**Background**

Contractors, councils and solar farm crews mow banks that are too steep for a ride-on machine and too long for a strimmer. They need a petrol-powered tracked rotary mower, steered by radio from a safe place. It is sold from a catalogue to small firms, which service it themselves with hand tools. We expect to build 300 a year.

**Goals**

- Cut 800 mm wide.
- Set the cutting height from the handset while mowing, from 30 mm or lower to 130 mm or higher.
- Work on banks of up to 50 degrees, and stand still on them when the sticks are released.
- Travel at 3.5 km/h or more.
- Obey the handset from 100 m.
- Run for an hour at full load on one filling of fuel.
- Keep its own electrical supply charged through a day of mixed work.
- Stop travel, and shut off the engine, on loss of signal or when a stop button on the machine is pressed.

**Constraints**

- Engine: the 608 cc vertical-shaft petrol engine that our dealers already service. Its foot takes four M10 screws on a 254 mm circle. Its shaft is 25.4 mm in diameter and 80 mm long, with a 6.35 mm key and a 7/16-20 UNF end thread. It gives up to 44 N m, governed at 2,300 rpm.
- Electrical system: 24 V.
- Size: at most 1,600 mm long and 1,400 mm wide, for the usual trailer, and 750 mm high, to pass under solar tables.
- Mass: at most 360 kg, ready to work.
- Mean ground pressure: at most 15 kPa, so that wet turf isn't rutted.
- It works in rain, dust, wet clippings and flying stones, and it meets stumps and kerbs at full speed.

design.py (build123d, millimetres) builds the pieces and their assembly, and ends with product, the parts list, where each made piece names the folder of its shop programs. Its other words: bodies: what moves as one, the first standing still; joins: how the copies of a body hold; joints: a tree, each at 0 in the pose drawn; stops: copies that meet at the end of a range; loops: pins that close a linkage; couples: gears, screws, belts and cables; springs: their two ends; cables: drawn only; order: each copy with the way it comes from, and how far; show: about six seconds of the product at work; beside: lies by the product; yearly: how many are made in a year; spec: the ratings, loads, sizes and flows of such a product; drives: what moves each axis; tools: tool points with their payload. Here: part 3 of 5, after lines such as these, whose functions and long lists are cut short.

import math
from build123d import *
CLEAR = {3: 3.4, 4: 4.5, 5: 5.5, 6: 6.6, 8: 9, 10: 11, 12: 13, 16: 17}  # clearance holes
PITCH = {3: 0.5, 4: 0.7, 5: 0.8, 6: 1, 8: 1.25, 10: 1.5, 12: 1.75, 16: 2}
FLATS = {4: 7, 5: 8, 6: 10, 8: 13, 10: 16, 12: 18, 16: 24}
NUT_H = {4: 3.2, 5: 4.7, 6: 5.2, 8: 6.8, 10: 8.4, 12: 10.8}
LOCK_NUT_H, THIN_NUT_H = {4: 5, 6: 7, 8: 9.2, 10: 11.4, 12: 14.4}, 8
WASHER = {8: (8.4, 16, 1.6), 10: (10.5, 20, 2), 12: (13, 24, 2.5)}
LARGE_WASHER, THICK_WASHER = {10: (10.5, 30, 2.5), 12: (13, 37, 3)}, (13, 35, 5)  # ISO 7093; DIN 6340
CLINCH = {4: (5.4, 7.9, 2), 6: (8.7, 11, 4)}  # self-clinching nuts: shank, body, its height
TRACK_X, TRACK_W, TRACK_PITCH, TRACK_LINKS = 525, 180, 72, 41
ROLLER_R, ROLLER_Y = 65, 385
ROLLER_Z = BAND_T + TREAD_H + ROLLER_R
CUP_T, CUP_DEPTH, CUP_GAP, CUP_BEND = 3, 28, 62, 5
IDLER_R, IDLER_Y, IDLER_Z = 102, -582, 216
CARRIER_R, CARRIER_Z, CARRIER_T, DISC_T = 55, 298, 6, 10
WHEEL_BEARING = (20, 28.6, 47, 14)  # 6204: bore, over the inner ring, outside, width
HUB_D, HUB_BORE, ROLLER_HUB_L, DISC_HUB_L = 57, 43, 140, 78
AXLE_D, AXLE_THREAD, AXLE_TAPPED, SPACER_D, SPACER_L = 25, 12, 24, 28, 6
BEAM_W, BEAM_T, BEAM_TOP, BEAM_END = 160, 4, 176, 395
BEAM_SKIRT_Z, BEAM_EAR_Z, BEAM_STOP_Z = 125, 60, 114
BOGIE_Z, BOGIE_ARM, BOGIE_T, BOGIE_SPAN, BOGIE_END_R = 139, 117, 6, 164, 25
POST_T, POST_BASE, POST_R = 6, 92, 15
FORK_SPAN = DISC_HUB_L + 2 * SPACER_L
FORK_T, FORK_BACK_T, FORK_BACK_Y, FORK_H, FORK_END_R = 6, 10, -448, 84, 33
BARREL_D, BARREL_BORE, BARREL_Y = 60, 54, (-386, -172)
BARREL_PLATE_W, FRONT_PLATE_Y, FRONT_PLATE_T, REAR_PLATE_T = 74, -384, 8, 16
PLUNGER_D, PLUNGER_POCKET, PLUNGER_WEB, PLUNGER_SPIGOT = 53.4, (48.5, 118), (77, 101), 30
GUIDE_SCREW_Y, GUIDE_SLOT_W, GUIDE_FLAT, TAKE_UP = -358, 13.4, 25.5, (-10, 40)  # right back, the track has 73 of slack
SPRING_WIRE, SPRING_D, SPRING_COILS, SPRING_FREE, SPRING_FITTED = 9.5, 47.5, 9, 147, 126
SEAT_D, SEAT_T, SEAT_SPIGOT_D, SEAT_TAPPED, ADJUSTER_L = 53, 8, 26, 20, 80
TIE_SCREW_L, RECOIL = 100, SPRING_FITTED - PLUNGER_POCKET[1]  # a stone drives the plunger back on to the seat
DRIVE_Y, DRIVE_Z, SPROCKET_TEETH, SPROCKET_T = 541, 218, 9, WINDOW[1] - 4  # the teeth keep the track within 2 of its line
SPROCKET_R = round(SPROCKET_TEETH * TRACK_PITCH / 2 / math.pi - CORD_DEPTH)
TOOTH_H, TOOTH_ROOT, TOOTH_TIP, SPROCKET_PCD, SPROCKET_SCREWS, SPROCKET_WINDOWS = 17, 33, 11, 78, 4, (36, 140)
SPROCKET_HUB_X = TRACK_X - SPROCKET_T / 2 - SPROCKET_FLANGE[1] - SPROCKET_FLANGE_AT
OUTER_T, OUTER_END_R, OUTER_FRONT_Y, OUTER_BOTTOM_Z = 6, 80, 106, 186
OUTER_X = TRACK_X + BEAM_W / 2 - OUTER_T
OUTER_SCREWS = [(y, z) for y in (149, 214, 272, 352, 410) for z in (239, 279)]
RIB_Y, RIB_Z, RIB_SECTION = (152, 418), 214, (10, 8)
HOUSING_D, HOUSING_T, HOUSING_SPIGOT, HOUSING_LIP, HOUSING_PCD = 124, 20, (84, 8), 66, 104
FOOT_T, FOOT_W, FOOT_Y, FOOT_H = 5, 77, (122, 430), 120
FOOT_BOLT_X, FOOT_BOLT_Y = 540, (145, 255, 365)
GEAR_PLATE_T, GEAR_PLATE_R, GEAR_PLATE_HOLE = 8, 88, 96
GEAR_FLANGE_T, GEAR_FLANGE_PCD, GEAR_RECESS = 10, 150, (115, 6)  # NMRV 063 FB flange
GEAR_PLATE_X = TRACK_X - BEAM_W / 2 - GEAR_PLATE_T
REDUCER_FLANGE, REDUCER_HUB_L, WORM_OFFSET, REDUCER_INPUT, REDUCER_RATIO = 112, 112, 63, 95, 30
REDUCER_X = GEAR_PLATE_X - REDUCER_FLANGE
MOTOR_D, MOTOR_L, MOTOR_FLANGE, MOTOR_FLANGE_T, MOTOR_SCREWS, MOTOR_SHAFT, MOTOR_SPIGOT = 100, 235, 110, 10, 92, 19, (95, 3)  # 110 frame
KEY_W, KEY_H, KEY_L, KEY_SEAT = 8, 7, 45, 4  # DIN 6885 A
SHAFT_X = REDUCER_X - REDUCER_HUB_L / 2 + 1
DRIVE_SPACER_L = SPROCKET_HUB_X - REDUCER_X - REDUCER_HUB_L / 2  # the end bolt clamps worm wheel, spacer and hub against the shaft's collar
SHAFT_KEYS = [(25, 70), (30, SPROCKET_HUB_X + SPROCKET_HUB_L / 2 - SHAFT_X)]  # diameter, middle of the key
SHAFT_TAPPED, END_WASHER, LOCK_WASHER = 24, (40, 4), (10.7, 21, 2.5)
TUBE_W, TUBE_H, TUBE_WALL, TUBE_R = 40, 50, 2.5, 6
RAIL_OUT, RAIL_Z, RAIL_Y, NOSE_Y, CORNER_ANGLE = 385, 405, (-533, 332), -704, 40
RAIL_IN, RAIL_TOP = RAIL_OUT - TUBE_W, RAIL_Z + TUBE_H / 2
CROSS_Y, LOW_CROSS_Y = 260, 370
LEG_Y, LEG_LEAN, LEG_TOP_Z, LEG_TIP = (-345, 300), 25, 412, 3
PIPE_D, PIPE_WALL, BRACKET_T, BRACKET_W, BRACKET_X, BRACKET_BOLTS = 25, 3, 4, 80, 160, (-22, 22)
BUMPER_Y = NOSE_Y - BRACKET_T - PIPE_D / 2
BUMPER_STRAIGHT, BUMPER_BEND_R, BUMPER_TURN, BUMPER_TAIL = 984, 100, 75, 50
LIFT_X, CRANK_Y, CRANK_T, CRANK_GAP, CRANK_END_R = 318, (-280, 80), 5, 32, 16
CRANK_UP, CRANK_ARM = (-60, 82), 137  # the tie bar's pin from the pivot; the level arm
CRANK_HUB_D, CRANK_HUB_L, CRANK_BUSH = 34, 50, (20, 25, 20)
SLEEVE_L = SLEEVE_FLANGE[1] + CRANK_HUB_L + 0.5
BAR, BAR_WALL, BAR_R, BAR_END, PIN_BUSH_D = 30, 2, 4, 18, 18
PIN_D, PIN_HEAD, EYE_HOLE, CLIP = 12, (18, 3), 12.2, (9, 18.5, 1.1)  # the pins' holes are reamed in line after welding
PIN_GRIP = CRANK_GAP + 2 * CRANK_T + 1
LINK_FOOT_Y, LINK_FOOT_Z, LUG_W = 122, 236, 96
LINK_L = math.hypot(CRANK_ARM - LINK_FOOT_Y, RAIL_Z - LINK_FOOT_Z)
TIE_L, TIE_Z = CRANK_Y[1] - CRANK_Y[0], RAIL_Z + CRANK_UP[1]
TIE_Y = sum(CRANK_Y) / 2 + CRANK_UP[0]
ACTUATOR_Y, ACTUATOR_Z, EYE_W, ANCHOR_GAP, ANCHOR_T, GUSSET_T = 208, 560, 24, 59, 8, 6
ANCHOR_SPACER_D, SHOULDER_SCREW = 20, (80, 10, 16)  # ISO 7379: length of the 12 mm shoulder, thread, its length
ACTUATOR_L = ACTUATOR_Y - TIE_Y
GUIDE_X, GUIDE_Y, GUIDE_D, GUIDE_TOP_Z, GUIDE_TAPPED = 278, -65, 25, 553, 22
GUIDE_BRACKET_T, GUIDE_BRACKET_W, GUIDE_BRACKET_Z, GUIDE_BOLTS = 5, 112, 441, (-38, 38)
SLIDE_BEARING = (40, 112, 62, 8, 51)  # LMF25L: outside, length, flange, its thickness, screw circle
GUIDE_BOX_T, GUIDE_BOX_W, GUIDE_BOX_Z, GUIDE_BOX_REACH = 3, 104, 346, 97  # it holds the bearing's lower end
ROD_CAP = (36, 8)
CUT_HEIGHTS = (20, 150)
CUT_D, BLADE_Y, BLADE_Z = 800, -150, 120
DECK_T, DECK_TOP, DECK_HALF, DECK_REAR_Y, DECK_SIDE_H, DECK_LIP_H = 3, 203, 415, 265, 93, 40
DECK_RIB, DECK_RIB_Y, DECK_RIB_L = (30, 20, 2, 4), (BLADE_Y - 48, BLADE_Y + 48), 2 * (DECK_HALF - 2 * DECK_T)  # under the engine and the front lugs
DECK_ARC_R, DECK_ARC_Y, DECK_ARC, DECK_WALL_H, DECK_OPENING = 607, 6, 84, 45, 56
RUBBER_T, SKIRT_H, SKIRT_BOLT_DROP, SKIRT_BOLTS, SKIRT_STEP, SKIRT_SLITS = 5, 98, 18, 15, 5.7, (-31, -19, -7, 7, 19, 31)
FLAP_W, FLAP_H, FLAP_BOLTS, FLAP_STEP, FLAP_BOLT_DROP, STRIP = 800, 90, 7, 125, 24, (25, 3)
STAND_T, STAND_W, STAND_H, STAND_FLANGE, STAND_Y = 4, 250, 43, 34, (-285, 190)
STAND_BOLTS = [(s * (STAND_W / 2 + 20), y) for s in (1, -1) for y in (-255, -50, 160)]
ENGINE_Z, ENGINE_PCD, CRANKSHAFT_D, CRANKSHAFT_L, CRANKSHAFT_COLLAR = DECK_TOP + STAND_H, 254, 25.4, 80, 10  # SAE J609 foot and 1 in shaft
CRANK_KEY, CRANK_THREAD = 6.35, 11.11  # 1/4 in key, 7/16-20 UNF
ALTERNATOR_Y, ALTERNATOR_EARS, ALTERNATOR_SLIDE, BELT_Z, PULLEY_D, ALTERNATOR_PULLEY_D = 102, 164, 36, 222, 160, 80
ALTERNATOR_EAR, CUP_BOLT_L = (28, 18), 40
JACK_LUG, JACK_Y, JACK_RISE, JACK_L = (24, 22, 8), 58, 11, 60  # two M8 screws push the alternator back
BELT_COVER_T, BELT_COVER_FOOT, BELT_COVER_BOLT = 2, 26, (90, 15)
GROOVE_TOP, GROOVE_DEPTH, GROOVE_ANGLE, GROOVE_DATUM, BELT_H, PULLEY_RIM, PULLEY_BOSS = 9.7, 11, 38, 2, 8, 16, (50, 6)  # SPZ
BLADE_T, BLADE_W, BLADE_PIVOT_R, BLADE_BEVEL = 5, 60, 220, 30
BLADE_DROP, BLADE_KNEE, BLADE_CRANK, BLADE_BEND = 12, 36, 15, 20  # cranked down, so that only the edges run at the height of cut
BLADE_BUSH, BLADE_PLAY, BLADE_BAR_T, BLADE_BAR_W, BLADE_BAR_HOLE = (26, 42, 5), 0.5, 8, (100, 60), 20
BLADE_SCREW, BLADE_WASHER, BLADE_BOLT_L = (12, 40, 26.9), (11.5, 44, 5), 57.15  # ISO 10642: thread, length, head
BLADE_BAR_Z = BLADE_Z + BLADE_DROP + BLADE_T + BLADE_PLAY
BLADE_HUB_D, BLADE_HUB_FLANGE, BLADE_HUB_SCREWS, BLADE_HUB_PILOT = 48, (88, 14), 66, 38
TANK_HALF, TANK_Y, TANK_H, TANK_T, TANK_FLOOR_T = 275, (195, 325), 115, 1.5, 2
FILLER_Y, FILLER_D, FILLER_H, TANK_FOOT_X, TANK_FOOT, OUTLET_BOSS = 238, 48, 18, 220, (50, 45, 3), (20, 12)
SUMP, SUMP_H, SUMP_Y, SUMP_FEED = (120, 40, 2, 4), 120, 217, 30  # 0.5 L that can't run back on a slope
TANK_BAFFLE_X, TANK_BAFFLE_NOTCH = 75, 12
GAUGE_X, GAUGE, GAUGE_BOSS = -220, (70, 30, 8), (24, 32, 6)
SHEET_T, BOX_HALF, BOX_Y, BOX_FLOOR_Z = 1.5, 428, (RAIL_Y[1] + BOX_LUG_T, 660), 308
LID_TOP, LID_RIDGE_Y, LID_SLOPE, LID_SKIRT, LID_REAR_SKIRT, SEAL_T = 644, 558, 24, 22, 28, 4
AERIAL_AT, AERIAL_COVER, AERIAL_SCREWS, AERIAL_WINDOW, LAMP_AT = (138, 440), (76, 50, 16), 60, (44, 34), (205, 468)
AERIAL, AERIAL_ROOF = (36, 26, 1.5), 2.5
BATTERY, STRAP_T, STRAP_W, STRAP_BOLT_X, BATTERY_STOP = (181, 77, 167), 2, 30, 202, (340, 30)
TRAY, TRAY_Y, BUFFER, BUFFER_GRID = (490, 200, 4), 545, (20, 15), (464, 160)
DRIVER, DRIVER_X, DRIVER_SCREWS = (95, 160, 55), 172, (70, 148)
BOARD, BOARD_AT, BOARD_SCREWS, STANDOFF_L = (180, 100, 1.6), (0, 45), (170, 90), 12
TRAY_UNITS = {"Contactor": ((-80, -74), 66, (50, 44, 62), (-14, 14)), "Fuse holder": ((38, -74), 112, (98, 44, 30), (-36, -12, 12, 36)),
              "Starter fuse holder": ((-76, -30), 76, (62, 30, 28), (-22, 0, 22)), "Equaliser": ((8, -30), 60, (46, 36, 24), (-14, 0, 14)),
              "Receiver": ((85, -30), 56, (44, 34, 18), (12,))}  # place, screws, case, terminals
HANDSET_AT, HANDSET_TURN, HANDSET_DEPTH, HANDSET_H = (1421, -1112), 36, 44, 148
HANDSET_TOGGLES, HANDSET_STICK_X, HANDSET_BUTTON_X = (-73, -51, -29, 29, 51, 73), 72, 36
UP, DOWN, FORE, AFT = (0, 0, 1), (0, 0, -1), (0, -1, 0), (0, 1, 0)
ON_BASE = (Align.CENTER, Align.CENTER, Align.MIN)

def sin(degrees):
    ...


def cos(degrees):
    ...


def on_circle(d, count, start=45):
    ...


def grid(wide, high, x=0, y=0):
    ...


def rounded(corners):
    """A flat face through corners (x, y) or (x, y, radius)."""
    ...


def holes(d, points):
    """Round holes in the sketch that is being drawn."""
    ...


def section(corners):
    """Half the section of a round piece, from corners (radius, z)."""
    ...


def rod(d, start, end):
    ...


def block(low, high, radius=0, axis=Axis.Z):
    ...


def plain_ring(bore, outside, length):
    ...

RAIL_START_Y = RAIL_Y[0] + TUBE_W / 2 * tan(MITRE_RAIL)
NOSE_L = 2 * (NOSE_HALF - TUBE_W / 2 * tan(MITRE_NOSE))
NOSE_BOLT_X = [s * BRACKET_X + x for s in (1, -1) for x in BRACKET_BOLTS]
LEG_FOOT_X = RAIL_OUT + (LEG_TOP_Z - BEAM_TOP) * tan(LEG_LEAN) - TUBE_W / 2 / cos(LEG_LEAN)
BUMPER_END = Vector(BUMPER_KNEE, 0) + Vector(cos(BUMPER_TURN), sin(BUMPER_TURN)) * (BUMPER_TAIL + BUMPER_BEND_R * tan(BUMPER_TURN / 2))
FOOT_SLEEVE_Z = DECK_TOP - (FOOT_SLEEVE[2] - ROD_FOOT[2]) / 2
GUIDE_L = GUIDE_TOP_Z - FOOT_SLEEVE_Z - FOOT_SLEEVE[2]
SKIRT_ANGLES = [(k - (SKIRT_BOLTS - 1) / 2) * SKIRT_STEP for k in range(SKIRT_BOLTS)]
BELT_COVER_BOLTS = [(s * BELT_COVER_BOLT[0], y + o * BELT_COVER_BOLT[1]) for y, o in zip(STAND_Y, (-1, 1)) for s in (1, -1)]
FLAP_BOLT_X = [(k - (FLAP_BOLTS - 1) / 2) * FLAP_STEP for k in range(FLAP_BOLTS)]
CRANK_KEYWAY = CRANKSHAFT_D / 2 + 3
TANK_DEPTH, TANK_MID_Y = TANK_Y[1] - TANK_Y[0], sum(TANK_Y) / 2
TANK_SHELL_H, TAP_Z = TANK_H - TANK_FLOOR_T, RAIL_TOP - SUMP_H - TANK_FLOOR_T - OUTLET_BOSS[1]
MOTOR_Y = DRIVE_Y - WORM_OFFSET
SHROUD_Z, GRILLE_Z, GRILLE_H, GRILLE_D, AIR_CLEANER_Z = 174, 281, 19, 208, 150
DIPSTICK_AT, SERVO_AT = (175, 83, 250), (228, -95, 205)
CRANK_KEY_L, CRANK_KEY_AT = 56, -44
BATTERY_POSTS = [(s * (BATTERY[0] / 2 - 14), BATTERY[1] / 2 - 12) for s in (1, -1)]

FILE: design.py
def make_battery():
    long, wide, high = BATTERY
    with BuildPart() as battery:
        Box(long, wide, high, align=ON_BASE)
        fillet(edges().filter_by(Axis.Z), 4)
        chamfer(edges().group_by(Axis.Z)[-1] + edges().group_by(Axis.Z)[0], 2)
        add([rod(12, (x, y, high), (x, y, high + 6)) for x, y in BATTERY_POSTS])
    return battery.part


def flanged_unit(size, screws, foot):
    """A cased electrical unit on a base plate with screw holes."""
    with BuildPart() as unit:
        with BuildSketch():
            RectangleRounded(*foot, 4)
            holes(CLEAR[4], screws)
        extrude(amount=3)
        add(block((-size[0] / 2, -size[1] / 2, 3), (size[0] / 2, size[1] / 2, size[2]), 3))
    return unit.part


def make_motor_driver():
    wide, long, high = DRIVER
    with BuildPart() as driver:
        add(flanged_unit((wide, long - 26, high - 12), grid(*DRIVER_SCREWS), (wide, long)))
        add([block((x - 1.5, -25, high - 12), (x + 1.5, long / 2 - 16, high)) for x in range(-40, 41, 10)])  # fins
        add([rod(9, (x, -50, high - 12), (x, -50, high - 4)) for x in range(-36, 37, 18)])  # B+, B-, U, V, W
    return driver.part


def tray_unit(name):
    _, pitch, size, studs = TRAY_UNITS[name]
    with BuildPart() as unit:
        add(flanged_unit(size, [(s * pitch / 2, 0) for s in (1, -1)], (pitch + 12, size[1])))
        add([rod(8, (x, 0, size[2]), (x, 0, size[2] + 8)) for x in studs])
    return unit.part


def make_contactor():
    return tray_unit("Contactor")


def make_fuse_holder():
    return tray_unit("Fuse holder")


def make_starter_fuse_holder():
    return tray_unit("Starter fuse holder")


def make_equaliser():
    return tray_unit("Equaliser")


def make_receiver():
    return tray_unit("Receiver")


def make_aerial():
    with BuildPart() as aerial:
        Box(*AERIAL, align=ON_BASE)
    return aerial.part


def make_rubber_buffer():
    return plain_ring(6, *BUFFER)


# ---------------------------------------------------------------- bought: handset (its face lies on z = 0, with Y up from the floor)
def make_handset_case():
    rim = [(0, 21), (45, 19, 14), (62, 0, 26), (98, 0, 26), (120, 16, 10), (132, 68, 90), (118, 128, 10), (104, 132, 10), (84, HANDSET_H, 30), (56, HANDSET_H - 4, 30), (0, HANDSET_H - 4)]
    grip = [(72, 18), (92, 10, 12), (110, 26, 20), (119, 70, 70), (110, 116, 30), (86, 136, 2), (104, 112, 30), (110, 70, 90), (98, 26, 26)]
    with BuildPart() as case:
        with BuildSketch():
            add(rounded(rim[1:-1] + [(-c[0], *c[1:]) for c in reversed(rim[1:-1])]))
            for s in (1, -1):
                add(rounded([(s * c[0], *c[1:]) for c in grip]), mode=Mode.SUBTRACT)
        extrude(amount=-HANDSET_DEPTH)
        chamfer(faces().sort_by(Axis.Z)[-1].outer_wire().edges() + faces().sort_by(Axis.Z)[0].outer_wire().edges(), 3)
        with BuildSketch():
            with Locations((0, 123)):
                RectangleRounded(172, 26, 8)
            with Locations((HANDSET_STICK_X, 72), (-HANDSET_STICK_X, 72)):
                Circle(28)
            with Locations((29, 83), (-29, 83)):
                RectangleRounded(14, 54, 4)
        extrude(amount=2)
        add([rod(26, (s * HANDSET_STICK_X - 19, 72, -3), (s * HANDSET_STICK_X + 19, 72, -3)) for s in (1, -1)])  # gimbals
        add([block((s * HANDSET_STICK_X - 12, 66, 4), (s * HANDSET_STICK_X + 12, 78, 12)) for s in (1, -1)], mode=Mode.SUBTRACT)
        add([rod(8, (x, y, 2), (x, y, 5)) for x in (-29, 29) for y in (67, 82, 97)])  # keys
    return case.part


def make_handset_screen():
    with BuildPart() as screen:
        Box(41, 52, 1.5, align=ON_BASE)
    return screen.part


def knob(corners):
    with BuildPart() as part:
        revolve(section([(0, 0), *corners, (0, corners[-1][1])]), Axis.Z)
    return part.part


# ---------------------------------------------------------------- bought: fasteners
def socket_screw(d, length, head=None):
    wide, high = head or ({3: 5.5, 4: 7, 5: 8.5, 6: 10, 8: 13, 10: 16, 12: 18}[d], d)
    with BuildPart() as screw:
        crown = [(wide / 2, 0.15 * high), (0.42 * wide, 0.55 * high), (0.22 * wide, high)] if head else [(wide / 2, 0.9 * high), (wide / 2 - 0.09 * high, high)]
        revolve(section([(0, -length), (0.44 * d, -length), (d / 2, 0.06 * d - length), (d / 2, 0), (wide / 2, 0), *crown, (0, high)]), Axis.Z)
        with BuildSketch(Plane.XY.offset(high)):
            RegularPolygon((0.3 if head else 0.4) * d, 6, major_radius=False)
        extrude(amount=-0.55 * high, mode=Mode.SUBTRACT)
    return screw.part


def button_screw(d, length):
    return socket_screw(d, length, {4: (7.6, 2.2), 5: (9.5, 2.75), 6: (10.5, 3.3), 8: (14, 4.4), 10: (17.5, 5.5)}[d])


def countersunk_screw(d, length, head):
    with BuildPart() as screw:
        revolve(section([(0, -length), (d / 2 - 0.6, -length), (d / 2, 0.6 - length), (d / 2, (d - head) / 2), (head / 2, 0), (0, 0)]), Axis.Z)
        with BuildSketch():
            RegularPolygon(d / 3, 6, major_radius=False)
        extrude(amount=-0.36 * d, mode=Mode.SUBTRACT)
    return screw.part


def make_cup_bolt():
    """ISO 8678 M10: its square neck keeps it from turning in a slot."""
    with BuildPart() as bolt:
        revolve(section([(0, -CUP_BOLT_L), (4.4, -CUP_BOLT_L), (5, 0.6 - CUP_BOLT_L), (5, 0), (12, 0), (12, 1), (7, 4.8, 8), (0, 4.8)]), Axis.Z)
        add(block((-5.3, -5.3, -3.8), (5.3, 5.3, 0), 1))
    return bolt.part


def shoulder_screw(long):
    _, d, threaded = SHOULDER_SCREW
    r, end = PIN_D / 2 - 0.02, -long - threaded
    with BuildPart() as screw:
        revolve(section([(0, end), (d / 2 - 0.6, end), (d / 2, end + 0.6), (d / 2, -long), (r, -long), (r, 0), (9, 0), (9, 8), (8, 9), (0, 9)]), Axis.Z)
        with BuildSketch(Plane.XY.offset(9)):
            RegularPolygon(3, 6, major_radius=False)
        extrude(amount=-5, mode=Mode.SUBTRACT)
    return screw.part


def hex_bolt(d, length, flats=None, high=None):
    with BuildPart() as bolt:
        with BuildSketch():
            RegularPolygon((flats or FLATS[d]) / 2, 6, major_radius=False)
        extrude(amount=high or {6: 4, 8: 5.3, 10: 6.4, 12: 7.5, 16: 10}[d])
        revolve(section([(0, -length), (d / 2 - 0.6, -length), (d / 2, 0.6 - length), (d / 2, 0), (0, 0)]), Axis.Z)
    return bolt.part


def nut(d, high=None, flats=None, locking=False):
    high, flats = high or NUT_H[d], flats or FLATS[d]
    with BuildPart() as part:
        with BuildSketch():
            RegularPolygon(flats / 2, 6, major_radius=False)
        extrude(amount=high)
        if locking:
            with Locations((0, 0, high)):
                Cone(0.47 * flats, 0.4 * flats, LOCK_NUT_H[d] - high, align=ON_BASE)
        Hole(d / 2)
    return part.part


def clinch_nut(d):
    shank, body, high = CLINCH[d]
    with BuildPart() as part:
        revolve(section([(d / 2, -0.9), (shank / 2, -0.9), (shank / 2, 0), (body / 2, 0), (body / 2, high), (d / 2, high)]), Axis.Z)
    return part.part


def make_pin_clip():
    groove, outside, thick = CLIP
    with BuildPart() as clip:
        with BuildSketch():
            Circle(outside / 2)
            holes(groove, [(0, 0)])
            Rectangle(outside, 0.84 * groove, align=(Align.MIN, Align.CENTER), mode=Mode.SUBTRACT)
        extrude(amount=thick)
    return clip.part


# ---------------------------------------------------------------- where each copy lies, what holds it, and when it goes in
places, bodies = {}, {"frame": []}
joins, joints, stops, loops, couples, springs, drives = [], [], [], [], [], [], []
SIDES = {"left": 1, "right": -1}
ACROSS = (1, 0, 0)


def at(point, z=UP, x=None):
    return Location(Plane(point, x_dir=x, z_dir=z))


def upright(x0, x1, y=0, z=0):
    """The place of a side plate that lies between two x."""
    return at((min(x0, x1), y, z), ACROSS, AFT)


def put(name, place, body="frame"):
    places.setdefault(name, []).append(place)
    bodies.setdefault(body, []).append(f"{name}-{len(places[name])}")
    return bodies[body][-1]


def join(how, copy, *others):
    joins.extend([copy, other, how] for other in others)


def go(copies, way=None, travel=None):
    step = {"put": [copies] if isinstance(copies, str) else list(copies)}
    return step | {"from": list(way), "travel": travel} if way else step


def lead_in(copies, *path):
    return go(copies) | {"path": [list(move) for move in path]}


def group(name, steps, way, travel):
    """What is built aside, and the step that brings it in."""
    return [{"group": name, "steps": steps}, go("@" + name, way, travel)]


def hinge(name, on, point, axis=ACROSS, **more):
    joints.append({"name": name, "type": "hinge", "on": on, "moves": name, "at": list(point), "axis": list(axis), **more})


def slide(name, on, point, axis, **more):
    joints.append({"name": name, "type": "slide", "on": on, "moves": name, "at": list(point), "axis": list(axis), **more})


def fasten(screw, points, out, body="frame", washer=None, lock=None, grip=0, onward=(), reach=0):
    """Screws whose heads lie toward out; a lock nut sits so far behind the face as grip says. Those in tapped holes get thread locker."""
    out, steps, d, length = Vector(out), [], *(float(v) for v in screw.rpartition("M")[2].split("x"))
    lift = WASHER[d][2] if washer else 0
    if washer:
        steps.append(go([put(washer, at(p, out), body) for p in points], out, 10))
    screws = [put(screw, at(Vector(p) + out * lift, out), body) for p in points]
    steps.append(lead_in(screws, out * (length + 2), *onward) if onward else go(screws, out, length + 2))
    if lock:
        steps.append(go([put(lock, at(Vector(p) - out * grip, -out), body) for p in points], -out, reach or length - grip + 2))
    return steps

def weld_chassis():
    cross = put("Cross tube", at((-RAIL_IN, CROSS_Y, RAIL_Z), UP, ACROSS))
    nose = put("Nose tube", at((-NOSE_L / 2, NOSE_Y + TUBE_W / 2, RAIL_Z), UP, ACROSS))
    low_cross = put("Low cross tube", at((-GEAR_PLATE_X, LOW_CROSS_Y, BOX_FLOOR_Z - TUBE_H / 2), UP, ACROSS))
    tank_sleeves = [put("Short sleeve", at((s * TANK_FOOT_X, CROSS_Y - TUBE_W / 2, RAIL_Z), AFT)) for s in (1, -1)]
    nose_sleeves = [put("Long sleeve", Pos(x, NOSE_Y + TUBE_W / 2, RAIL_TOP - TUBE_H)) for x in NOSE_BOLT_X]
    strap_sleeves = [put("Long sleeve", Pos(s * STRAP_BOLT_X, LOW_CROSS_Y, BOX_FLOOR_Z - TUBE_H)) for s in (1, -1)]
    for tube, sleeves in ((cross, tank_sleeves), (nose, nose_sleeves), (low_cross, strap_sleeves)):
        join("weld", tube, *sleeves)
    top, bottom = [go(cross), go(tank_sleeves, FORE, 45)], []
    for side, s in SIDES.items():
        out, xc, rail_x = (s, 0, 0), s * TRACK_X, s * (RAIL_OUT - TUBE_W / 2)
        rail = put("Rail", at((rail_x, RAIL_START_Y, RAIL_Z), (0, 0, s), AFT))
        corner = put("Corner tube", at((s * NOSE_L / 2, NOSE_Y + TUBE_W / 2, RAIL_Z), (0, 0, s), (s * sin(CORNER_ANGLE), cos(CORNER_ANGLE), 0)))
        lug = put("Box lug", at((0, BOX_Y[0] if s > 0 else RAIL_Y[1], 0), (0, -s, 0), out))
        x = LIFT_X + ANCHOR_GAP / 2
        outer = put("Outer anchor", upright(s * x, s * (x + ANCHOR_T), ACTUATOR_Y, RAIL_TOP))
        inner = put("Inner anchor", upright(s * (x - ANCHOR_GAP), s * (x - ANCHOR_GAP - ANCHOR_T), ACTUATOR_Y, RAIL_TOP))
        gusset = put("Anchor gusset", at((s * (x + ANCHOR_T), ACTUATOR_Y + s * GUSSET_T / 2, RAIL_TOP), (0, -s, 0), out))
        legs = [put("Leg", at((s * LEG_FOOT_X, y, BEAM_TOP), (0, -s, 0), (-s * sin(LEG_LEAN), 0, cos(LEG_LEAN)))) for y in LEG_Y]
        beam = put("Track beam", Pos(xc, 0, 0))
        posts = [put("Carrier post", upright(xc + o * FORK_SPAN / 2, xc + o * (FORK_SPAN / 2 + POST_T), 0, BEAM_TOP)) for o in (1, -1)]
        front = put("Barrel front plate", at((xc, FRONT_PLATE_Y + FRONT_PLATE_T, IDLER_Z), FORE, ACROSS))
        rear = put("Barrel rear plate", at((xc, BARREL_Y[1] + REAR_PLATE_T, IDLER_Z), FORE, ACROSS))
        barrel = put("Tensioner barrel", at((xc, BARREL_Y[0], IDLER_Z), DOWN, AFT))
        gear = put("Gear plate", upright(s * GEAR_PLATE_X, s * (GEAR_PLATE_X + GEAR_PLATE_T), DRIVE_Y, DRIVE_Z))
        spigot = put("Gear spigot", at((s * GEAR_PLATE_X, DRIVE_Y, DRIVE_Z), (-s, 0, 0)))
        sleeves = [put(name, at((s * RAIL_IN, y, RAIL_Z), out)) for name, row in (("Pivot sleeve", CRANK_Y), ("Short sleeve", [GUIDE_Y + y for y in GUIDE_BOLTS])) for y in row]
        join("weld", rail, cross, corner, lug, outer, gusset, *legs, *sleeves)  # MIG throughout
        join("weld", corner, nose)
        join("weld", inner, cross)
        join("weld", gusset, outer)
        join("weld", beam, *legs, *posts, front, rear, gear)
        join("weld", barrel, front, rear)
        join("weld", gear, legs[1], low_cross, spigot)
        top += [go(rail, out, 60), go(sleeves, out, 45), go(corner, FORE, 60), go(lug, AFT, 30), go([outer, inner], UP, 30), go(gusset, UP, 100), go(legs, DOWN, 60)]
        barrel_steps = [go(barrel), go(front, FORE, 20), go(rear, AFT, 20)]
        bottom += group(f"{side} beam", [go(beam), *group(f"{side} barrel", barrel_steps, UP, 30), go(posts, UP, 30)], DOWN, 150) + [go(gear, AFT, 150), go(spigot, (-s, 0, 0), 20)]
    return top + [go(nose, FORE, 60), go(nose_sleeves, UP, 55)] + bottom + [go(low_cross, DOWN, 200), go(strap_sleeves, DOWN, 55)]


def build_wheel(name, s, y, z, carrier, hub, axle_name, spacer, hub_length, tyres):
    """A wheel on two bearings, with its fixed axle and spacers. Gives its steps, one of its running faces, and its spacers."""
    xc, wide = s * TRACK_X, WHEEL_BEARING[3]
    centre = Vector(xc, y, z)
    hub_copy, steps, faces, spacers = put(hub, at(centre, ACROSS), name), [], [], []
    for tyre, o, offset in tyres:
        faces.append(put(tyre, at(centre + (o * offset, 0, 0), (o, 0, 0), AFT), name))
        steps.append(go(faces[-1], (o, 0, 0), hub_length / 2))
    join("weld", hub_copy, *faces)
    axle_copy = put(axle_name, at(centre, ACROSS), carrier)
    steps.append(go(axle_copy, ACROSS, BOGIE_SPAN))
    for o in (1, -1):
        seat = at(centre + (o * (hub_length / 2 - wide), 0, 0), (o, 0, 0))
        rings = put("Wheel bearing inner ring", seat, carrier), put("Wheel bearing outer ring", seat, name)
        join("press", rings[1], hub_copy)  # the inner ring stands still between its shoulder and the spacer
        spacers.append(put(spacer, at(centre + (o * hub_length / 2, 0, 0), (o, 0, 0)), carrier))
        if spacer == "Wheel spacer":
            join("press", spacers[-1], axle_copy)
        steps += [go(rings, (o, 0, 0), 2 * wide), go(spacers[-1], (o, 0, 0), wide)]
    hinge(name, carrier, centre)
    return [go(hub_copy), *steps], faces[0], spacers


def axle_screws(s, points, half_span, body, washer="Washer M12"):
    return [step for o in (1, -1) for step in fasten("Socket screw M12x25", [(s * TRACK_X + o * half_span, y, z) for y, z in points], (o, 0, 0), body, washer)]


def fit_running_gear(side, s):
    xc, number, steps, followers = s * TRACK_X, 1 if s > 0 else 2, [], {}
    cups, beam = [("Roller cup", o, CUP_GAP / 2) for o in (1, -1)], f"Track beam-{number}"

    fork_body, seat_body, screw_body = f"{side} tensioner", f"{side} spring seat", f"{side} adjuster"
    head_y, spring_y = (FORK_BACK_Y + z for z in PLUNGER_WEB)
    seat_y = spring_y + SPRING_FITTED + SEAT_T
    fork = put("Fork back", at((xc, FORK_BACK_Y, IDLER_Z), FORE, ACROSS), fork_body)
    arms = [put("Fork arm", upright(xc + o * FORK_SPAN / 2, xc + o * (FORK_SPAN / 2 + FORK_T), IDLER_Y, IDLER_Z), fork_body) for o in (1, -1)]
    plunger = put("Plunger", at((xc, FORK_BACK_Y, IDLER_Z), AFT, DOWN), fork_body)
    spring, stopper = put("Track spring", at((xc, spring_y, IDLER_Z), AFT), fork_body), put("Pipe plug", at((xc, FORK_BACK_Y - FORK_BACK_T, IDLER_Z), FORE), fork_body)
    seat, tie = put("Spring seat", at((xc, seat_y, IDLER_Z), FORE), seat_body), put("Tie screw", at((xc, head_y, IDLER_Z), FORE), seat_body)
    guide = put("Socket screw M8x12", at((xc, GUIDE_SCREW_Y, IDLER_Z - GUIDE_FLAT), DOWN), fork_body)
    adjuster = put(f"Hex bolt M16x{ADJUSTER_L}", at((xc, seat_y + ADJUSTER_L, IDLER_Z), AFT), screw_body)
    jam_nut = put("Thin nut M16", at((xc, BARREL_Y[1] + REAR_PLATE_T, IDLER_Z), AFT))
    join("weld", fork, plunger, *arms)
    join("press", stopper, plunger)
    tight, slack, free = (end / PITCH[16] * 360 for end in (*TAKE_UP, BARREL_Y[1] + REAR_PLATE_T + THIN_NUT_H + 1 - seat_y))
    joints.append({"name": screw_body, "type": "screw", "on": "frame", "moves": screw_body, "at": [xc, BARREL_Y[1], IDLER_Z], "axis": list(AFT), "pitch": PITCH[16], "range": [tight, free],
                   "after": {fork_body: TAKE_UP[0]}, "holds_by": [adjuster, jam_nut], "comes_out": True})
    slide(fork_body, "frame", (xc, FRONT_PLATE_Y, IDLER_Z), AFT, range=list(TAKE_UP), after={screw_body: slack}, holds_by="load")  # the track holds it against the adjuster
    slide(seat_body, fork_body, (xc, spring_y, IDLER_Z), FORE, range=[0, RECOIL])
    stops.extend({"joint": fork_body, "at": end, "between": [guide, f"Tensioner barrel-{number}"]} for end in TAKE_UP)
    stops.extend({"joint": seat_body, "at": end, "between": [part, plunger]} for end, part in ((0, tie), (RECOIL, seat)))
    springs.append({"copy": spring, "from": [fork_body, [xc, spring_y, IDLER_Z]], "to": [seat_body, [xc, seat_y - SEAT_T, IDLER_Z]]})
    cartridge = [go(fork), go(plunger, AFT, 20), go(arms, FORE, 20), go(spring, AFT, 120), go(seat, AFT, 60), go(tie, FORE, 210), go(stopper, FORE, 15)]  # the tie screw goes in under a press
    steps += group(f"{side} jack", [go(adjuster), go(jam_nut, FORE, 70)], AFT, 60) + group(f"{side} fork", cartridge, FORE, 180) + [go(guide, DOWN, 45)]

    for name, y, z, carrier, discs, way in ((f"{side} idler", IDLER_Y, IDLER_Z, fork_body, [("Idler disc", 1, -DISC_T / 2)], FORE),
                                            (f"{side} carrier roller", 0, CARRIER_Z, "frame", [("Carrier disc", o, CUP_GAP / 2) for o in (1, -1)], UP)):
        wheel, followers[name], _ = build_wheel(name, s, y, z, carrier, "Disc hub", "Disc axle", "Wheel spacer", DISC_HUB_L, discs)
        steps += group(name, wheel, way, 80) + axle_screws(s, [(y, z)], FORK_SPAN / 2 + FORK_T, carrier, "Washer M12" if way == FORE else None)

    foot = put(f"{side.title()} drive foot", Pos(s * OUTER_X, 0, BEAM_TOP))
    steps += [go(foot, UP, 30), *fasten("Hex bolt M10x25", [(s * FOOT_BOLT_X, y, BEAM_TOP + FOOT_T) for y in FOOT_BOLT_Y], UP, "frame", "Washer M10", "Lock nut M10", FOOT_T + BEAM_T)]

    for end, y in (("front", -ROLLER_Y), ("rear", ROLLER_Y)):
        name = f"{side} {end} roller"
        wheel, followers[name], _ = build_wheel(name, s, y, ROLLER_Z, "frame", "Roller hub", "Roller axle", "Wheel spacer", ROLLER_HUB_L, cups)
        steps += group(name, wheel, DOWN, 120)
    steps += axle_screws(s, [(-ROLLER_Y, ROLLER_Z), (ROLLER_Y, ROLLER_Z)], BEAM_W / 2, "frame")

    bogie = f"{side} bogie"
    rock = math.degrees(math.asin((BEAM_STOP_Z - SPACER_D / 2 - BOGIE_Z) / math.hypot(BOGIE_ARM, ROLLER_Z - BOGIE_Z)) - math.atan2(ROLLER_Z - BOGIE_Z, BOGIE_ARM))
    hinge(bogie, "frame", (xc, 0, BOGIE_Z), range=[-rock, rock], holds_by="load")
    for o in (1, -1):
        bush = put("Bogie bush", at((xc + o * BEAM_W / 2, 0, BOGIE_Z), (o, 0, 0)))
        join("press", bush, beam)
        steps.append(go(bush, (o, 0, 0), 20))
    steps.append(go(put("Bogie shaft", at((xc, 0, BOGIE_Z), ACROSS), bogie), (s, 0, 0), BOGIE_SPAN + 5))
    plates = [put("Bogie plate", upright(xc + o * BOGIE_SPAN / 2, xc + o * (BOGIE_SPAN / 2 + BOGIE_T), 0, BOGIE_Z), bogie) for o in (1, -1)]
    rocker = [go(plates[1])]
    for end, o in (("front", -1), ("rear", 1)):
        name = f"{bogie} {end} roller"
        wheel, followers[name], spacers = build_wheel(name, s, o * BOGIE_ARM, ROLLER_Z, bogie, "Roller hub", "Bogie axle", "Bogie spacer", ROLLER_HUB_L, cups)
        stops.append({"joint": bogie, "at": o * rock, "between": [spacers[0], beam]})
        rocker += group(name, wheel, ACROSS, 20)
    rocker += [go(plates[0], ACROSS, 20), *axle_screws(s, [(-BOGIE_ARM, ROLLER_Z), (BOGIE_ARM, ROLLER_Z)], BOGIE_SPAN / 2 + BOGIE_T, bogie)]
    steps += group(bogie, rocker, DOWN, 120)
    for o in (1, -1):
        steps += fasten("Hex bolt M12x25", [(xc + o * (BOGIE_SPAN / 2 + BOGIE_T), 0, BOGIE_Z)], (o, 0, 0), bogie)
    return steps, followers


def fit_track_drive(side, s, followers):
    out, drive, motor = (s, 0, 0), f"{side} track", f"{side} motor"

    def on_axis(x, turn=AFT):
        return at((s * x, DRIVE_Y, DRIVE_Z), out, turn)

    def around(x, d, count, start=45):
        return [(s * x, DRIVE_Y + y, DRIVE_Z + z) for y, z in on_circle(d, count, start)]

    face = (s * REDUCER_X, MOTOR_Y, DRIVE_Z + REDUCER_INPUT)
    case = put(f"{side.title()} reducer case", at((s * REDUCER_X, DRIVE_Y, DRIVE_Z), ACROSS, AFT))
    wheel, worm = put("Worm wheel", on_axis(REDUCER_X), drive), put("Worm", Pos(face), motor)
    stator, rotor = put("Motor stator", at(face, UP, (0, -s, 0))), put("Motor rotor", Pos(face), motor)
    nuts = [go(put("Lock nut M10", at(p, (-s, 0, 0))), AFT if p[1] > DRIVE_Y else FORE, 30) for p in around(GEAR_PLATE_X - GEAR_FLANGE_T, GEAR_FLANGE_PCD, 4)]
    steps = [go([case, wheel, worm], (-s, 0, 0), 30), *nuts, *fasten("Socket screw M10x35", around(GEAR_PLATE_X + GEAR_PLATE_T, GEAR_FLANGE_PCD, 4), out, washer="Washer M10"),
             go([stator, rotor], UP, 50), *fasten("Socket screw M8x20", [(x, y, face[2] + MOTOR_FLANGE_T) for x, y in grid(MOTOR_SCREWS, MOTOR_SCREWS, *face[:2])], UP)]

    shaft, hub = put("Drive shaft", on_axis(SHAFT_X), drive), put("Sprocket hub", on_axis(SPROCKET_HUB_X), drive)
    keys = [put("Drive key", at((s * (SHAFT_X + x), DRIVE_Y + d / 2 - KEY_SEAT, DRIVE_Z), AFT, ACROSS), drive) for d, x in SHAFT_KEYS]
    sprocket = put("Sprocket", on_axis(TRACK_X - SPROCKET_T / 2), drive)
    spacer = put("Drive spacer", on_axis(SPROCKET_HUB_X - DRIVE_SPACER_L), drive)
    rings = put("Drive bearing inner ring", on_axis(OUTER_X - HOUSING_T), drive), put("Drive bearing outer ring", on_axis(OUTER_X - HOUSING_T))
    join("press", rings[0], shaft)
    rim = [go(hub), go(sprocket, out, 30), *fasten("Socket screw M10x35", around(TRACK_X + SPROCKET_T / 2, SPROCKET_PCD, SPROCKET_SCREWS), out, drive)]
    axle_steps = [go(shaft), go(rings, out, 30), go(keys[1], AFT, 10), *group(f"{side} sprocket", rim, (-s, 0, 0), 280), go(spacer, (-s, 0, 0), 220), go(keys[0], AFT, 10)]
    steps += group(f"{side} drive shaft", axle_steps, out, 350)
    end = SHAFT_X - 1
    head = end - END_WASHER[1] - LOCK_WASHER[2]
    steps += [go(put("Shaft end washer", on_axis(end - END_WASHER[1]), drive), (-s, 0, 0), 10),
              go(put("Lock washer", on_axis(head), drive), (-s, 0, 0), 10), *fasten("Hex bolt M10x25", [(s * head, DRIVE_Y, DRIVE_Z)], (-s, 0, 0), drive)]

    track = put("Track", at((s * TRACK_X, 0, 0), ACROSS, AFT))
    steps.append({"put": [track], "in_place": "wound"})  # endless: it is levered over the wheels with the adjuster backed off

    plate = put("Outer plate", upright(s * OUTER_X, s * (OUTER_X + OUTER_T), DRIVE_Y, DRIVE_Z))
    rib = put("Outer rib", at((s * (OUTER_X + OUTER_T + RIB_SECTION[0] / 2), RIB_Y[0], RIB_Z), UP, AFT))
    housing = put("Bearing housing", on_axis(OUTER_X - HOUSING_T))
    join("weld", plate, rib)  # stitched, so that the plate stays flat
    support = [go(plate), go(rib, out, 20), go(housing, (-s, 0, 0), 20), *fasten("Button screw M6x16", around(OUTER_X + OUTER_T, HOUSING_PCD, 4, 0), out)]
    steps += group(f"{side} outer plate", support, out, 60)
    steps += fasten("Socket screw M10x25", [(s * (OUTER_X + OUTER_T), y, z) for y, z in OUTER_SCREWS], out, "frame", "Washer M10", "Lock nut M10", OUTER_T + FOOT_T)

    hinge(drive, "frame", (s * TRACK_X, DRIVE_Y, DRIVE_Z))
    hinge(motor, "frame", face, UP)
    couples.append({"follows": motor, "drive": drive, "ratio": REDUCER_RATIO, "between": [worm, wheel], "unit": True})
    couples.extend({"follows": name, "drive": drive, "between": [tyre, sprocket], "belt": track} | ({"ratio": SPROCKET_R / CARRIER_R} if "carrier" in name else {})
                   for name, tyre in followers.items())
    drives.append({"joint": drive, "by": [stator, rotor], "rated": 115, "peak": 190, "speed": 600, "brake": True})  # 4.8 N m x 30 x 0.8; 100 rpm, 3.9 km/h
    return steps


def fit_bumper():
    pipe, hoop = put("Bumper pipe", Pos(0, BUMPER_Y, RAIL_Z)), put("Bumper hoop", at((0, BUMPER_Y, RAIL_Z), FORE, ACROSS))
    shield = put("Shield", at((0, BUMPER_Y - PIPE_D / 2, RAIL_Z), FORE, ACROSS))
    brackets = [put("Bumper bracket", Pos(s * BRACKET_X, NOSE_Y, RAIL_TOP)) for s in (1, -1)]
    join("weld", pipe, hoop, shield, *brackets)
    join("weld", hoop, shield)
    steps = [go(pipe), go(hoop, UP, 30), go(brackets, AFT, 30), go(shield, FORE, 30)]
    for s in (1, -1):
        way = (s * cos(BUMPER_TURN), sin(BUMPER_TURN), 0)
        end = put("Pipe plug", at((s * BUMPER_END.X, BUMPER_Y + BUMPER_END.Y, RAIL_Z), way))
        join("press", end, pipe)
        steps.append(go(end, way, 15))
    return (group("bumper", steps, FORE, 80)
            + fasten("Hex bolt M8x65", [(x, NOSE_Y + TUBE_W / 2, RAIL_TOP + BRACKET_T) for x in NOSE_BOLT_X], UP, lock="Lock nut M8", grip=TUBE_H + BRACKET_T))


def lift_pose(angle):
    """How far the deck has risen and the actuators have pushed out with the cranks turned by this angle."""
    reach = CRANK_ARM * cos(angle) - LINK_FOOT_Y
    rise = RAIL_Z + CRANK_ARM * sin(angle) - math.sqrt(LINK_L ** 2 - reach ** 2) - LINK_FOOT_Z
    moved = Vector(*CRANK_UP).rotate(Axis.Z, angle) - Vector(*CRANK_UP)
    return rise, math.hypot(ACTUATOR_L - moved.X, moved.Y) - ACTUATOR_L


def crank_angle(cut_height):
    low, high = -80, 40
    while high - low > 1e-4:
        middle = (low + high) / 2
        low, high = (middle, high) if BLADE_Z + lift_pose(middle)[0] < cut_height else (low, middle)
    return low


CRANK_RANGE = [crank_angle(h) for h in CUT_HEIGHTS]
DECK_RANGE, STROKE = [h - BLADE_Z for h in CUT_HEIGHTS], [math.trunc(lift_pose(a)[1] * 10) / 10 for a in CRANK_RANGE]


def pin(s, y, z, body, half=CRANK_GAP / 2 + CRANK_T):
    """A headed pin from outside, and its clip."""
    x = LIFT_X + half
    path = [(s * (PIN_GRIP + 8), 0, 0)] + [(0, -700 - y, 0)] * (body == "deck" and y < 0)
    return [lead_in(put("Lift pin", at((s * x, y, z), (-s, 0, 0)), body), *path),
            go(put("Pin clip", at((s * (x - PIN_GRIP - 0.02), y, z), (-s, 0, 0), DOWN), body), UP, 16)]


def bushed_bar(name, s, start, end, body):
    way = (Vector(0, *end) - Vector(0, *start)).normalized()
    bar = put(name, at(Vector(s * LIFT_X, *start) - way * BAR_END, ACROSS, way), body)
    bushes = [put("Pin bush", at((s * LIFT_X - BAR / 2, *p), ACROSS), body) for p in (start, end)]
    join("press", bar, *bushes)
    return bar, [go(bar), go(bushes, ACROSS, BAR + 2)]


def fit_lift(side, s):
    """Gives the steps before the deck goes in, and those after."""
    out, inward, tie, later = (s, 0, 0), (-s, 0, 0), f"{side} tie bar", []
    tops = [(y + CRANK_UP[0], TIE_Z) for y in CRANK_Y]
    bar, linkage = bushed_bar("Tie bar", s, *tops, tie)
    lugs = [put("Tie lug", upright(s * LIFT_X + o * BAR / 2, s * LIFT_X + o * (BAR / 2 + CRANK_T), TIE_Y, TIE_Z), tie) for o in (1, -1)]
    join("weld", bar, *lugs)
    linkage.insert(1, go(lugs, UP, 40))
    pivots = []
    for end, y, top in zip(("front", "rear"), CRANK_Y, tops):
        crank, link, knee, foot = f"{side} {end} crank", f"{side} {end} link", (y + CRANK_ARM, RAIL_Z), (y + LINK_FOOT_Y, LINK_FOOT_Z)
        hub = put("Crank hub", at((s * LIFT_X - CRANK_HUB_L / 2, y, RAIL_Z), ACROSS), crank)
        plates = [put("Crank plate", upright(s * LIFT_X + o * CRANK_GAP / 2, s * LIFT_X + o * (CRANK_GAP / 2 + CRANK_T), y, RAIL_Z), crank) for o in (1, -1)]
        bushes = [put("Crank bush", at((s * LIFT_X + o * CRANK_HUB_L / 2, y, RAIL_Z), (-o, 0, 0)), crank) for o in (1, -1)]
        join("weld", hub, *plates)
        join("press", hub, *bushes)
        sleeve = put("Crank sleeve", at((s * RAIL_IN, y, RAIL_Z), inward))
        parts = [go(hub), go(plates[0], ACROSS, 20), go(plates[1], (-1, 0, 0), 20), go(bushes[0], ACROSS, 25), go(bushes[1], (-1, 0, 0), 25), go(sleeve, out, 55)]
        linkage += group(crank, parts, DOWN, 60) + pin(s, *top, crank) + group(link, bushed_bar("Deck link", s, knee, foot, link)[1], DOWN, 50) + pin(s, *knee, crank)
        inner = s * (RAIL_IN - SLEEVE_L)
        pivots += [*fasten("Hex bolt M12x120", [(s * RAIL_OUT, y, RAIL_Z)], out, washer="Washer M12"), go(put("Large washer M12", at((inner, y, RAIL_Z), inward)), inward, 30),
                   go(put("Lock nut M12", at((inner - s * LARGE_WASHER[12][2], y, RAIL_Z), inward)), inward, 26)]
        later += pin(s, *foot, "deck")
        hinge(crank, "frame", (s * LIFT_X, y, RAIL_Z))
        hinge(link, crank, (s * LIFT_X, *knee))
        loops.append({"between": [link, "deck"], "at": [s * LIFT_X, *foot], "axis": list(ACROSS)})
    hinge(tie, f"{side} rear crank", (s * LIFT_X, *tops[1]))
    loops.append({"between": [tie, f"{side} front crank"], "at": [s * LIFT_X, *tops[0]], "axis": list(ACROSS)})

    bracket = put("Guide bracket", at((s * RAIL_IN, GUIDE_Y, GUIDE_BRACKET_Z), UP, out))
    channel = put("Guide box", at((s * RAIL_IN, GUIDE_Y, GUIDE_BRACKET_Z), UP, out))
    join("weld", bracket, channel)
    bearing = put("Slide bearing", Pos(s * GUIDE_X, GUIDE_Y, GUIDE_BRACKET_Z))
    screws = [(x + s * GUIDE_X, y + GUIDE_Y, GUIDE_BRACKET_Z + SLIDE_BEARING[3]) for x, y in on_circle(SLIDE_BEARING[4], 4)]
    steps = group(f"{side} linkage", linkage, inward, 60) + pivots
    steps += group(f"{side} guide", [go(bracket), go(channel, DOWN, 100), go(bearing, UP, SLIDE_BEARING[1]), *fasten("Socket screw M5x16", screws, UP)], inward, 60)
    steps += fasten("Button screw M8x60", [(s * RAIL_OUT, GUIDE_Y + y, RAIL_Z) for y in GUIDE_BOLTS], out, lock="Lock nut M8", grip=TUBE_W + GUIDE_BRACKET_T, reach=GUIDE_BOX_REACH + 15)
    later += [go(put("Rod cap", Pos(s * GUIDE_X, GUIDE_Y, GUIDE_TOP_Z), "deck"), UP, 10), *fasten("Button screw M10x25", [(s * GUIDE_X, GUIDE_Y, GUIDE_TOP_Z + ROD_CAP[1])], UP, "deck")]

    case, piston, eye = f"{side} actuator", f"{side} lift", Vector(s * LIFT_X, ACTUATOR_Y, ACTUATOR_Z)
    unit = [put("Actuator drive", at(eye, inward, FORE), case), put("Actuator tube", at(eye, inward, FORE), case),
            put("Actuator rod", at((s * LIFT_X, TIE_Y, ACTUATOR_Z), inward, FORE), piston)]
    spacers = [put("Anchor spacer", at(eye + (o * ANCHOR_GAP / 2, 0, 0), (-o, 0, 0))) for o in (1, -1)]
    cheek = Vector(out) * (ANCHOR_GAP / 2 + ANCHOR_T)
    head = eye + cheek + Vector(out) * WASHER[12][2]  # the nut seats on the screw's shoulder, so the eye stays free
    later += [go(unit, UP, 80), go(spacers, UP, 40), go(put("Washer M12", at(eye + cheek, out)), out, 10), go(put("Shoulder screw", at(head, out)), out, 100),
              go(put("Washer M12", at(eye - cheek, inward)), inward, 22), go(put("Lock nut M10", at(head - Vector(out) * SHOULDER_SCREW[0], inward)), inward, 18)]
    later += pin(s, TIE_Y, ACTUATOR_Z, tie, BAR / 2 + CRANK_T)
    hinge(case, "frame", eye)
    slide(piston, case, eye, FORE, range=STROKE)
    loops.append({"between": [piston, tie], "at": [s * LIFT_X, TIE_Y, ACTUATOR_Z], "axis": list(ACROSS)})
    drives.append({"joint": piston, "by": [unit[0], unit[2]], "rated": 2500, "peak": 3000, "speed": 8, "brake": True})
    return steps, later


def build_deck():
    def on_deck(name, place):
        return put(name, place, "deck")

    def on_engine(name, place=Location(), body="deck"):
        return put(name, Pos(0, BLADE_Y, ENGINE_Z) * place, body)

    deck, wall = on_deck("Deck", Pos(0, 0, DECK_TOP)), on_deck("Deck wall", Pos(0, DECK_ARC_Y, DECK_TOP - DECK_T))
    lugs = [on_deck("Deck lug", upright(s * LIFT_X + o * CRANK_GAP / 2, s * LIFT_X + o * (CRANK_GAP / 2 + CRANK_T), y + LINK_FOOT_Y, DECK_TOP))
            for s in (1, -1) for y in CRANK_Y for o in (1, -1)]
    ribs = [on_deck("Deck rib", Pos(-DECK_RIB_L / 2, y, DECK_TOP - DECK_T - DECK_RIB[1] / 2)) for y in DECK_RIB_Y]
    feet = [on_deck("Rod foot", Pos(s * GUIDE_X, GUIDE_Y, DECK_TOP)) for s in (1, -1)]
    nuts = [on_deck("Clinch nut M6", at((*p, DECK_TOP - DECK_T), DOWN)) for p in BELT_COVER_BOLTS]
    join("weld", deck, wall, *lugs, *ribs, *feet)
    join("press", deck, *nuts)
    steps = [go(deck), go([wall, *ribs], DOWN, 100), go(lugs + feet, UP, 20), go(nuts, DOWN, 10), go(on_deck("Skirt", Pos(0, DECK_ARC_Y, DECK_TOP)), FORE, 30)]
    for angle in SKIRT_ANGLES:
        way = Vector(sin(angle), -cos(angle), 0)
        steps += fasten("Button screw M6x16", [Vector(0, DECK_ARC_Y, DECK_TOP - SKIRT_BOLT_DROP) + way * (DECK_ARC_R + RUBBER_T)], way, "deck", lock="Lock nut M6", grip=RUBBER_T + DECK_T + 0.03)
    z = DECK_TOP - FLAP_BOLT_DROP
    steps += [go(on_deck("Rear flap", at((0, DECK_REAR_Y + RUBBER_T, z), FORE, ACROSS)), AFT, 20), go(on_deck("Flap strip", at((0, DECK_REAR_Y + RUBBER_T + STRIP[1], z), FORE, ACROSS)), AFT, 20),
              *fasten("Button screw M6x20", [(x, DECK_REAR_Y + RUBBER_T + STRIP[1], z) for x in FLAP_BOLT_X], AFT, "deck", lock="Lock nut M6", grip=STRIP[1] + RUBBER_T + DECK_T)]

    engine = [on_engine(name) for name in ("Engine block", "Engine shroud", "Air cleaner", "Silencer")]
    engine += [on_engine("Fan grille", Pos(0, 0, GRILLE_Z)), on_engine("Dipstick", Pos(DIPSTICK_AT)), on_engine("Throttle servo", Pos(SERVO_AT)), on_engine("Crankshaft", body="cutter")]
    alternator = [on_deck("Alternator", Pos(0, ALTERNATOR_Y, ENGINE_Z)), put("Alternator rotor", Pos(0, ALTERNATOR_Y, ENGINE_Z), "alternator")]
    key = on_engine("Crank key", at((CRANK_KEYWAY - 0.3 - CRANK_KEY, 0, CRANK_KEY_AT), ACROSS, UP), "cutter")
    pulley, belt = put("Engine pulley", Pos(0, BLADE_Y, BELT_Z - PULLEY_RIM / 2), "cutter"), on_deck("Belt", Pos(0, BLADE_Y, BELT_Z))
    under = ENGINE_Z - STAND_T
    stand, ears = on_deck("Engine stand", Pos(0, 0, DECK_TOP)), [x for x, _ in on_circle(ALTERNATOR_EARS, 2, 0)]
    jack_lugs = [on_deck("Jack lug", at((x, JACK_Y, ENGINE_Z), FORE, ACROSS)) for x in ears]
    join("weld", stand, *jack_lugs)
    jacks, ear_top = [], ENGINE_Z + ALTERNATOR_EAR[1]
    for k, x in enumerate(ears, 1):
        screw = on_deck(f"Hex bolt M8x{JACK_L}", at((x, ALTERNATOR_Y - ALTERNATOR_EAR[0] / 2 - JACK_L, ENGINE_Z + JACK_RISE), FORE))
        jacks += group(f"jack {k}", [go(screw), go(on_deck("Nut M8", at((x, JACK_Y - JACK_LUG[2], ENGINE_Z + JACK_RISE), FORE)), AFT, 50)], FORE, 40)
    power = [go(stand), go(jack_lugs, UP, 20), *jacks, go(engine, UP, 100),
             *fasten("Hex bolt M10x25", [(x, BLADE_Y + y, under) for x, y in on_circle(ENGINE_PCD, 4)], DOWN, "deck", "Washer M10"), go(alternator, UP, 60),
             go([on_deck("Cup bolt", at((x, ALTERNATOR_Y, under), DOWN, ACROSS)) for x in ears], DOWN, CUP_BOLT_L + 2),  # their nuts are reached from above
             go([on_deck("Washer M10", Pos(x, ALTERNATOR_Y, ear_top)) for x in ears], UP, 20), go([on_deck("Lock nut M10", Pos(x, ALTERNATOR_Y, ear_top + WASHER[10][2])) for x in ears], UP, 20),
             go(key, ACROSS, 10), go(pulley, DOWN, 80), {"put": [belt], "in_place": "wound"}]  # endless: it is laid on with the alternator slid forward
    steps += group("power unit", power, UP, 60) + fasten("Hex bolt M10x25", [(x, y, DECK_TOP + STAND_T) for x, y in STAND_BOLTS], UP, "deck", "Washer M10", "Lock nut M10", STAND_T + DECK_T)
    for y, o, bolts in zip(STAND_Y, (-1, 1), (BELT_COVER_BOLTS[:2], BELT_COVER_BOLTS[2:])):
        steps += [go(on_deck("Belt cover", at((0, y, DECK_TOP), UP, (o, 0, 0))), (0, o, 0), 30),
                  *fasten("Hex bolt M6x12", [(*p, DECK_TOP + BELT_COVER_T) for p in bolts], UP, "deck", onward=[(0, o * 350, 0)])]

    hub_z = BLADE_BAR_Z + BLADE_BAR_T
    cutter = [go(put("Blade bar", Pos(0, BLADE_Y, BLADE_BAR_Z), "cutter"))]
    for k, s in enumerate((1, -1), 1):
        pivot, top = Vector(s * BLADE_PIVOT_R, BLADE_Y, BLADE_Z + BLADE_DROP), Vector(s * BLADE_PIVOT_R, BLADE_Y, hub_z)
        cutter += [go(put("Blade", at(pivot, UP, (s, 0, 0)), f"blade {k}"), DOWN, 20), go(put("Blade bush", Pos(pivot), "cutter"), DOWN, 20),
                   *fasten("Countersunk screw M12x40", [pivot - (0, 0, BLADE_BUSH[2])], DOWN, "cutter"), go(put("Thick washer M12", Pos(top), "cutter"), UP, 25),
                   go(put("Lock nut M12", Pos(top + (0, 0, THICK_WASHER[2])), "cutter"), UP, 25)]
        hinge(f"blade {k}", "cutter", pivot, UP)  # flung out as it runs; swings back from a stone
    steps += [go(put("Blade hub", Pos(0, BLADE_Y, hub_z), "cutter"), DOWN, 100), *group("blade bar", cutter, DOWN, 60),
              *fasten("Hex bolt M10x25", [(x, BLADE_Y, BLADE_BAR_Z) for x, _ in on_circle(BLADE_HUB_SCREWS, 2, 0)], DOWN, "cutter", "Washer M10"),
              go(put("Blade washer", at((0, BLADE_Y, BLADE_BAR_Z), DOWN), "cutter"), DOWN, 10),
              go(put("Blade bolt", at((0, BLADE_Y, BLADE_BAR_Z - BLADE_WASHER[2]), DOWN), "cutter"), DOWN, 75)]

    for s, foot in zip((1, -1), feet):  # the sleeve's bore is wide: each rod is set in its bearing, then tightened
        x, washer_z = s * GUIDE_X, FOOT_SLEEVE_Z - LARGE_WASHER[10][2]
        bush = on_deck("Foot bush", Pos(x, GUIDE_Y, DECK_TOP)), on_deck("Foot bush sleeve", Pos(x, GUIDE_Y, FOOT_SLEEVE_Z))
        join("press", bush[0], foot)
        steps += [go(bush, UP, 40), go(on_deck("Guide rod", Pos(x, GUIDE_Y, GUIDE_TOP_Z - GUIDE_L)), UP, 20), go(on_deck("Large washer M10", Pos(x, GUIDE_Y, washer_z)), DOWN, 10),
                  *fasten("Hex bolt M10x60", [(x, GUIDE_Y, washer_z)], DOWN, "deck")]
    slide("deck", "frame", (0, GUIDE_Y, GUIDE_BRACKET_Z), UP, range=DECK_RANGE)
    hinge("cutter", "deck", (0, BLADE_Y, BLADE_Z), DOWN)
    hinge("alternator", "deck", (0, ALTERNATOR_Y, BELT_Z), DOWN)  # its case is jacked 18 each way in the stand's slots, and clamped by its two nuts
    couples.append({"follows": "alternator", "drive": "cutter", "between": [alternator[1], pulley], "belt": belt})
    drives.append({"joint": "cutter", "by": [engine[0], engine[-1]], "rated": 40, "peak": 44, "speed": 13800})  # governed at 2,300 rpm: 96 m/s at the tips
    return group("deck", steps, DOWN, 500)

def fit_tank():
    z = RAIL_TOP + TANK_FLOOR_T
    floor, shell = put("Tank floor", Pos(0, TANK_MID_Y, RAIL_TOP)), put("Tank shell", Pos(0, TANK_MID_Y, z))
    ends = [put("Tank end", upright(s * TANK_HALF, s * (TANK_HALF - TANK_T), TANK_MID_Y, z)) for s in (1, -1)]
    front = CROSS_Y - TUBE_W / 2
    feet = [put("Tank foot", at((s * TANK_FOOT_X, front, RAIL_TOP), FORE, ACROSS)) for s in (1, -1)]
    baffles = [put("Tank baffle", upright(s * TANK_BAFFLE_X, s * (TANK_BAFFLE_X + TANK_T), TANK_MID_Y, z)) for s in (1, -1)]
    top, bottom = RAIL_TOP + TANK_H, RAIL_TOP - SUMP_H - TANK_FLOOR_T
    sump, sump_floor = put("Sump", at((0, SUMP_Y, RAIL_TOP), AFT, DOWN)), put("Sump floor", Pos(0, SUMP_Y, bottom))
    neck, boss, gauge_boss = put("Filler neck", Pos(0, FILLER_Y, top)), put("Outlet boss", at((0, SUMP_Y, bottom), DOWN)), put("Gauge boss", Pos(GAUGE_X, FILLER_Y, top))
    join("weld", shell, floor, neck, gauge_boss, *ends, *baffles)  # TIG, fuel tight; the baffles are tacked
    join("weld", floor, sump, *ends, *feet)
    join("weld", sump_floor, sump, boss)
    steps = [go(shell), go(baffles, DOWN, 120), go(floor, DOWN, 30), go(ends[0], ACROSS, 20), go(ends[1], (-1, 0, 0), 20), go([neck, gauge_boss], UP, 20), go([sump, *feet], DOWN, 20),
             go(sump_floor, DOWN, 20), go(boss, DOWN, 20), go(put("Fuel tap", at((0, SUMP_Y, TAP_Z), UP, AFT)), DOWN, 15),
             go(put("Fuel gauge", Pos(GAUGE_X, FILLER_Y, top + GAUGE_BOSS[2])), UP, 120), go(put("Fuel cap", Pos(0, FILLER_Y, top + FILLER_H)), UP, 20)]
    return group("tank", steps, UP, 260) + fasten("Hex bolt M8x55", [(s * TANK_FOOT_X, front - TANK_FOOT[2], RAIL_Z) for s in (1, -1)], FORE, lock="Lock nut M8", grip=TUBE_W + TANK_FOOT[2])


FLOOR_TOP = BOX_FLOOR_Z + SHEET_T
TRAY_TOP = FLOOR_TOP + BUFFER[1] + TRAY[2]
BOARD_Z = TRAY_TOP - TRAY[2] + STANDOFF_L
AERIAL_Z = LID_TOP + AERIAL_COVER[2] - AERIAL_ROOF - AERIAL[2]
BATTERY_Y = BOX_Y[0] + SHEET_T + BATTERY[1] / 2
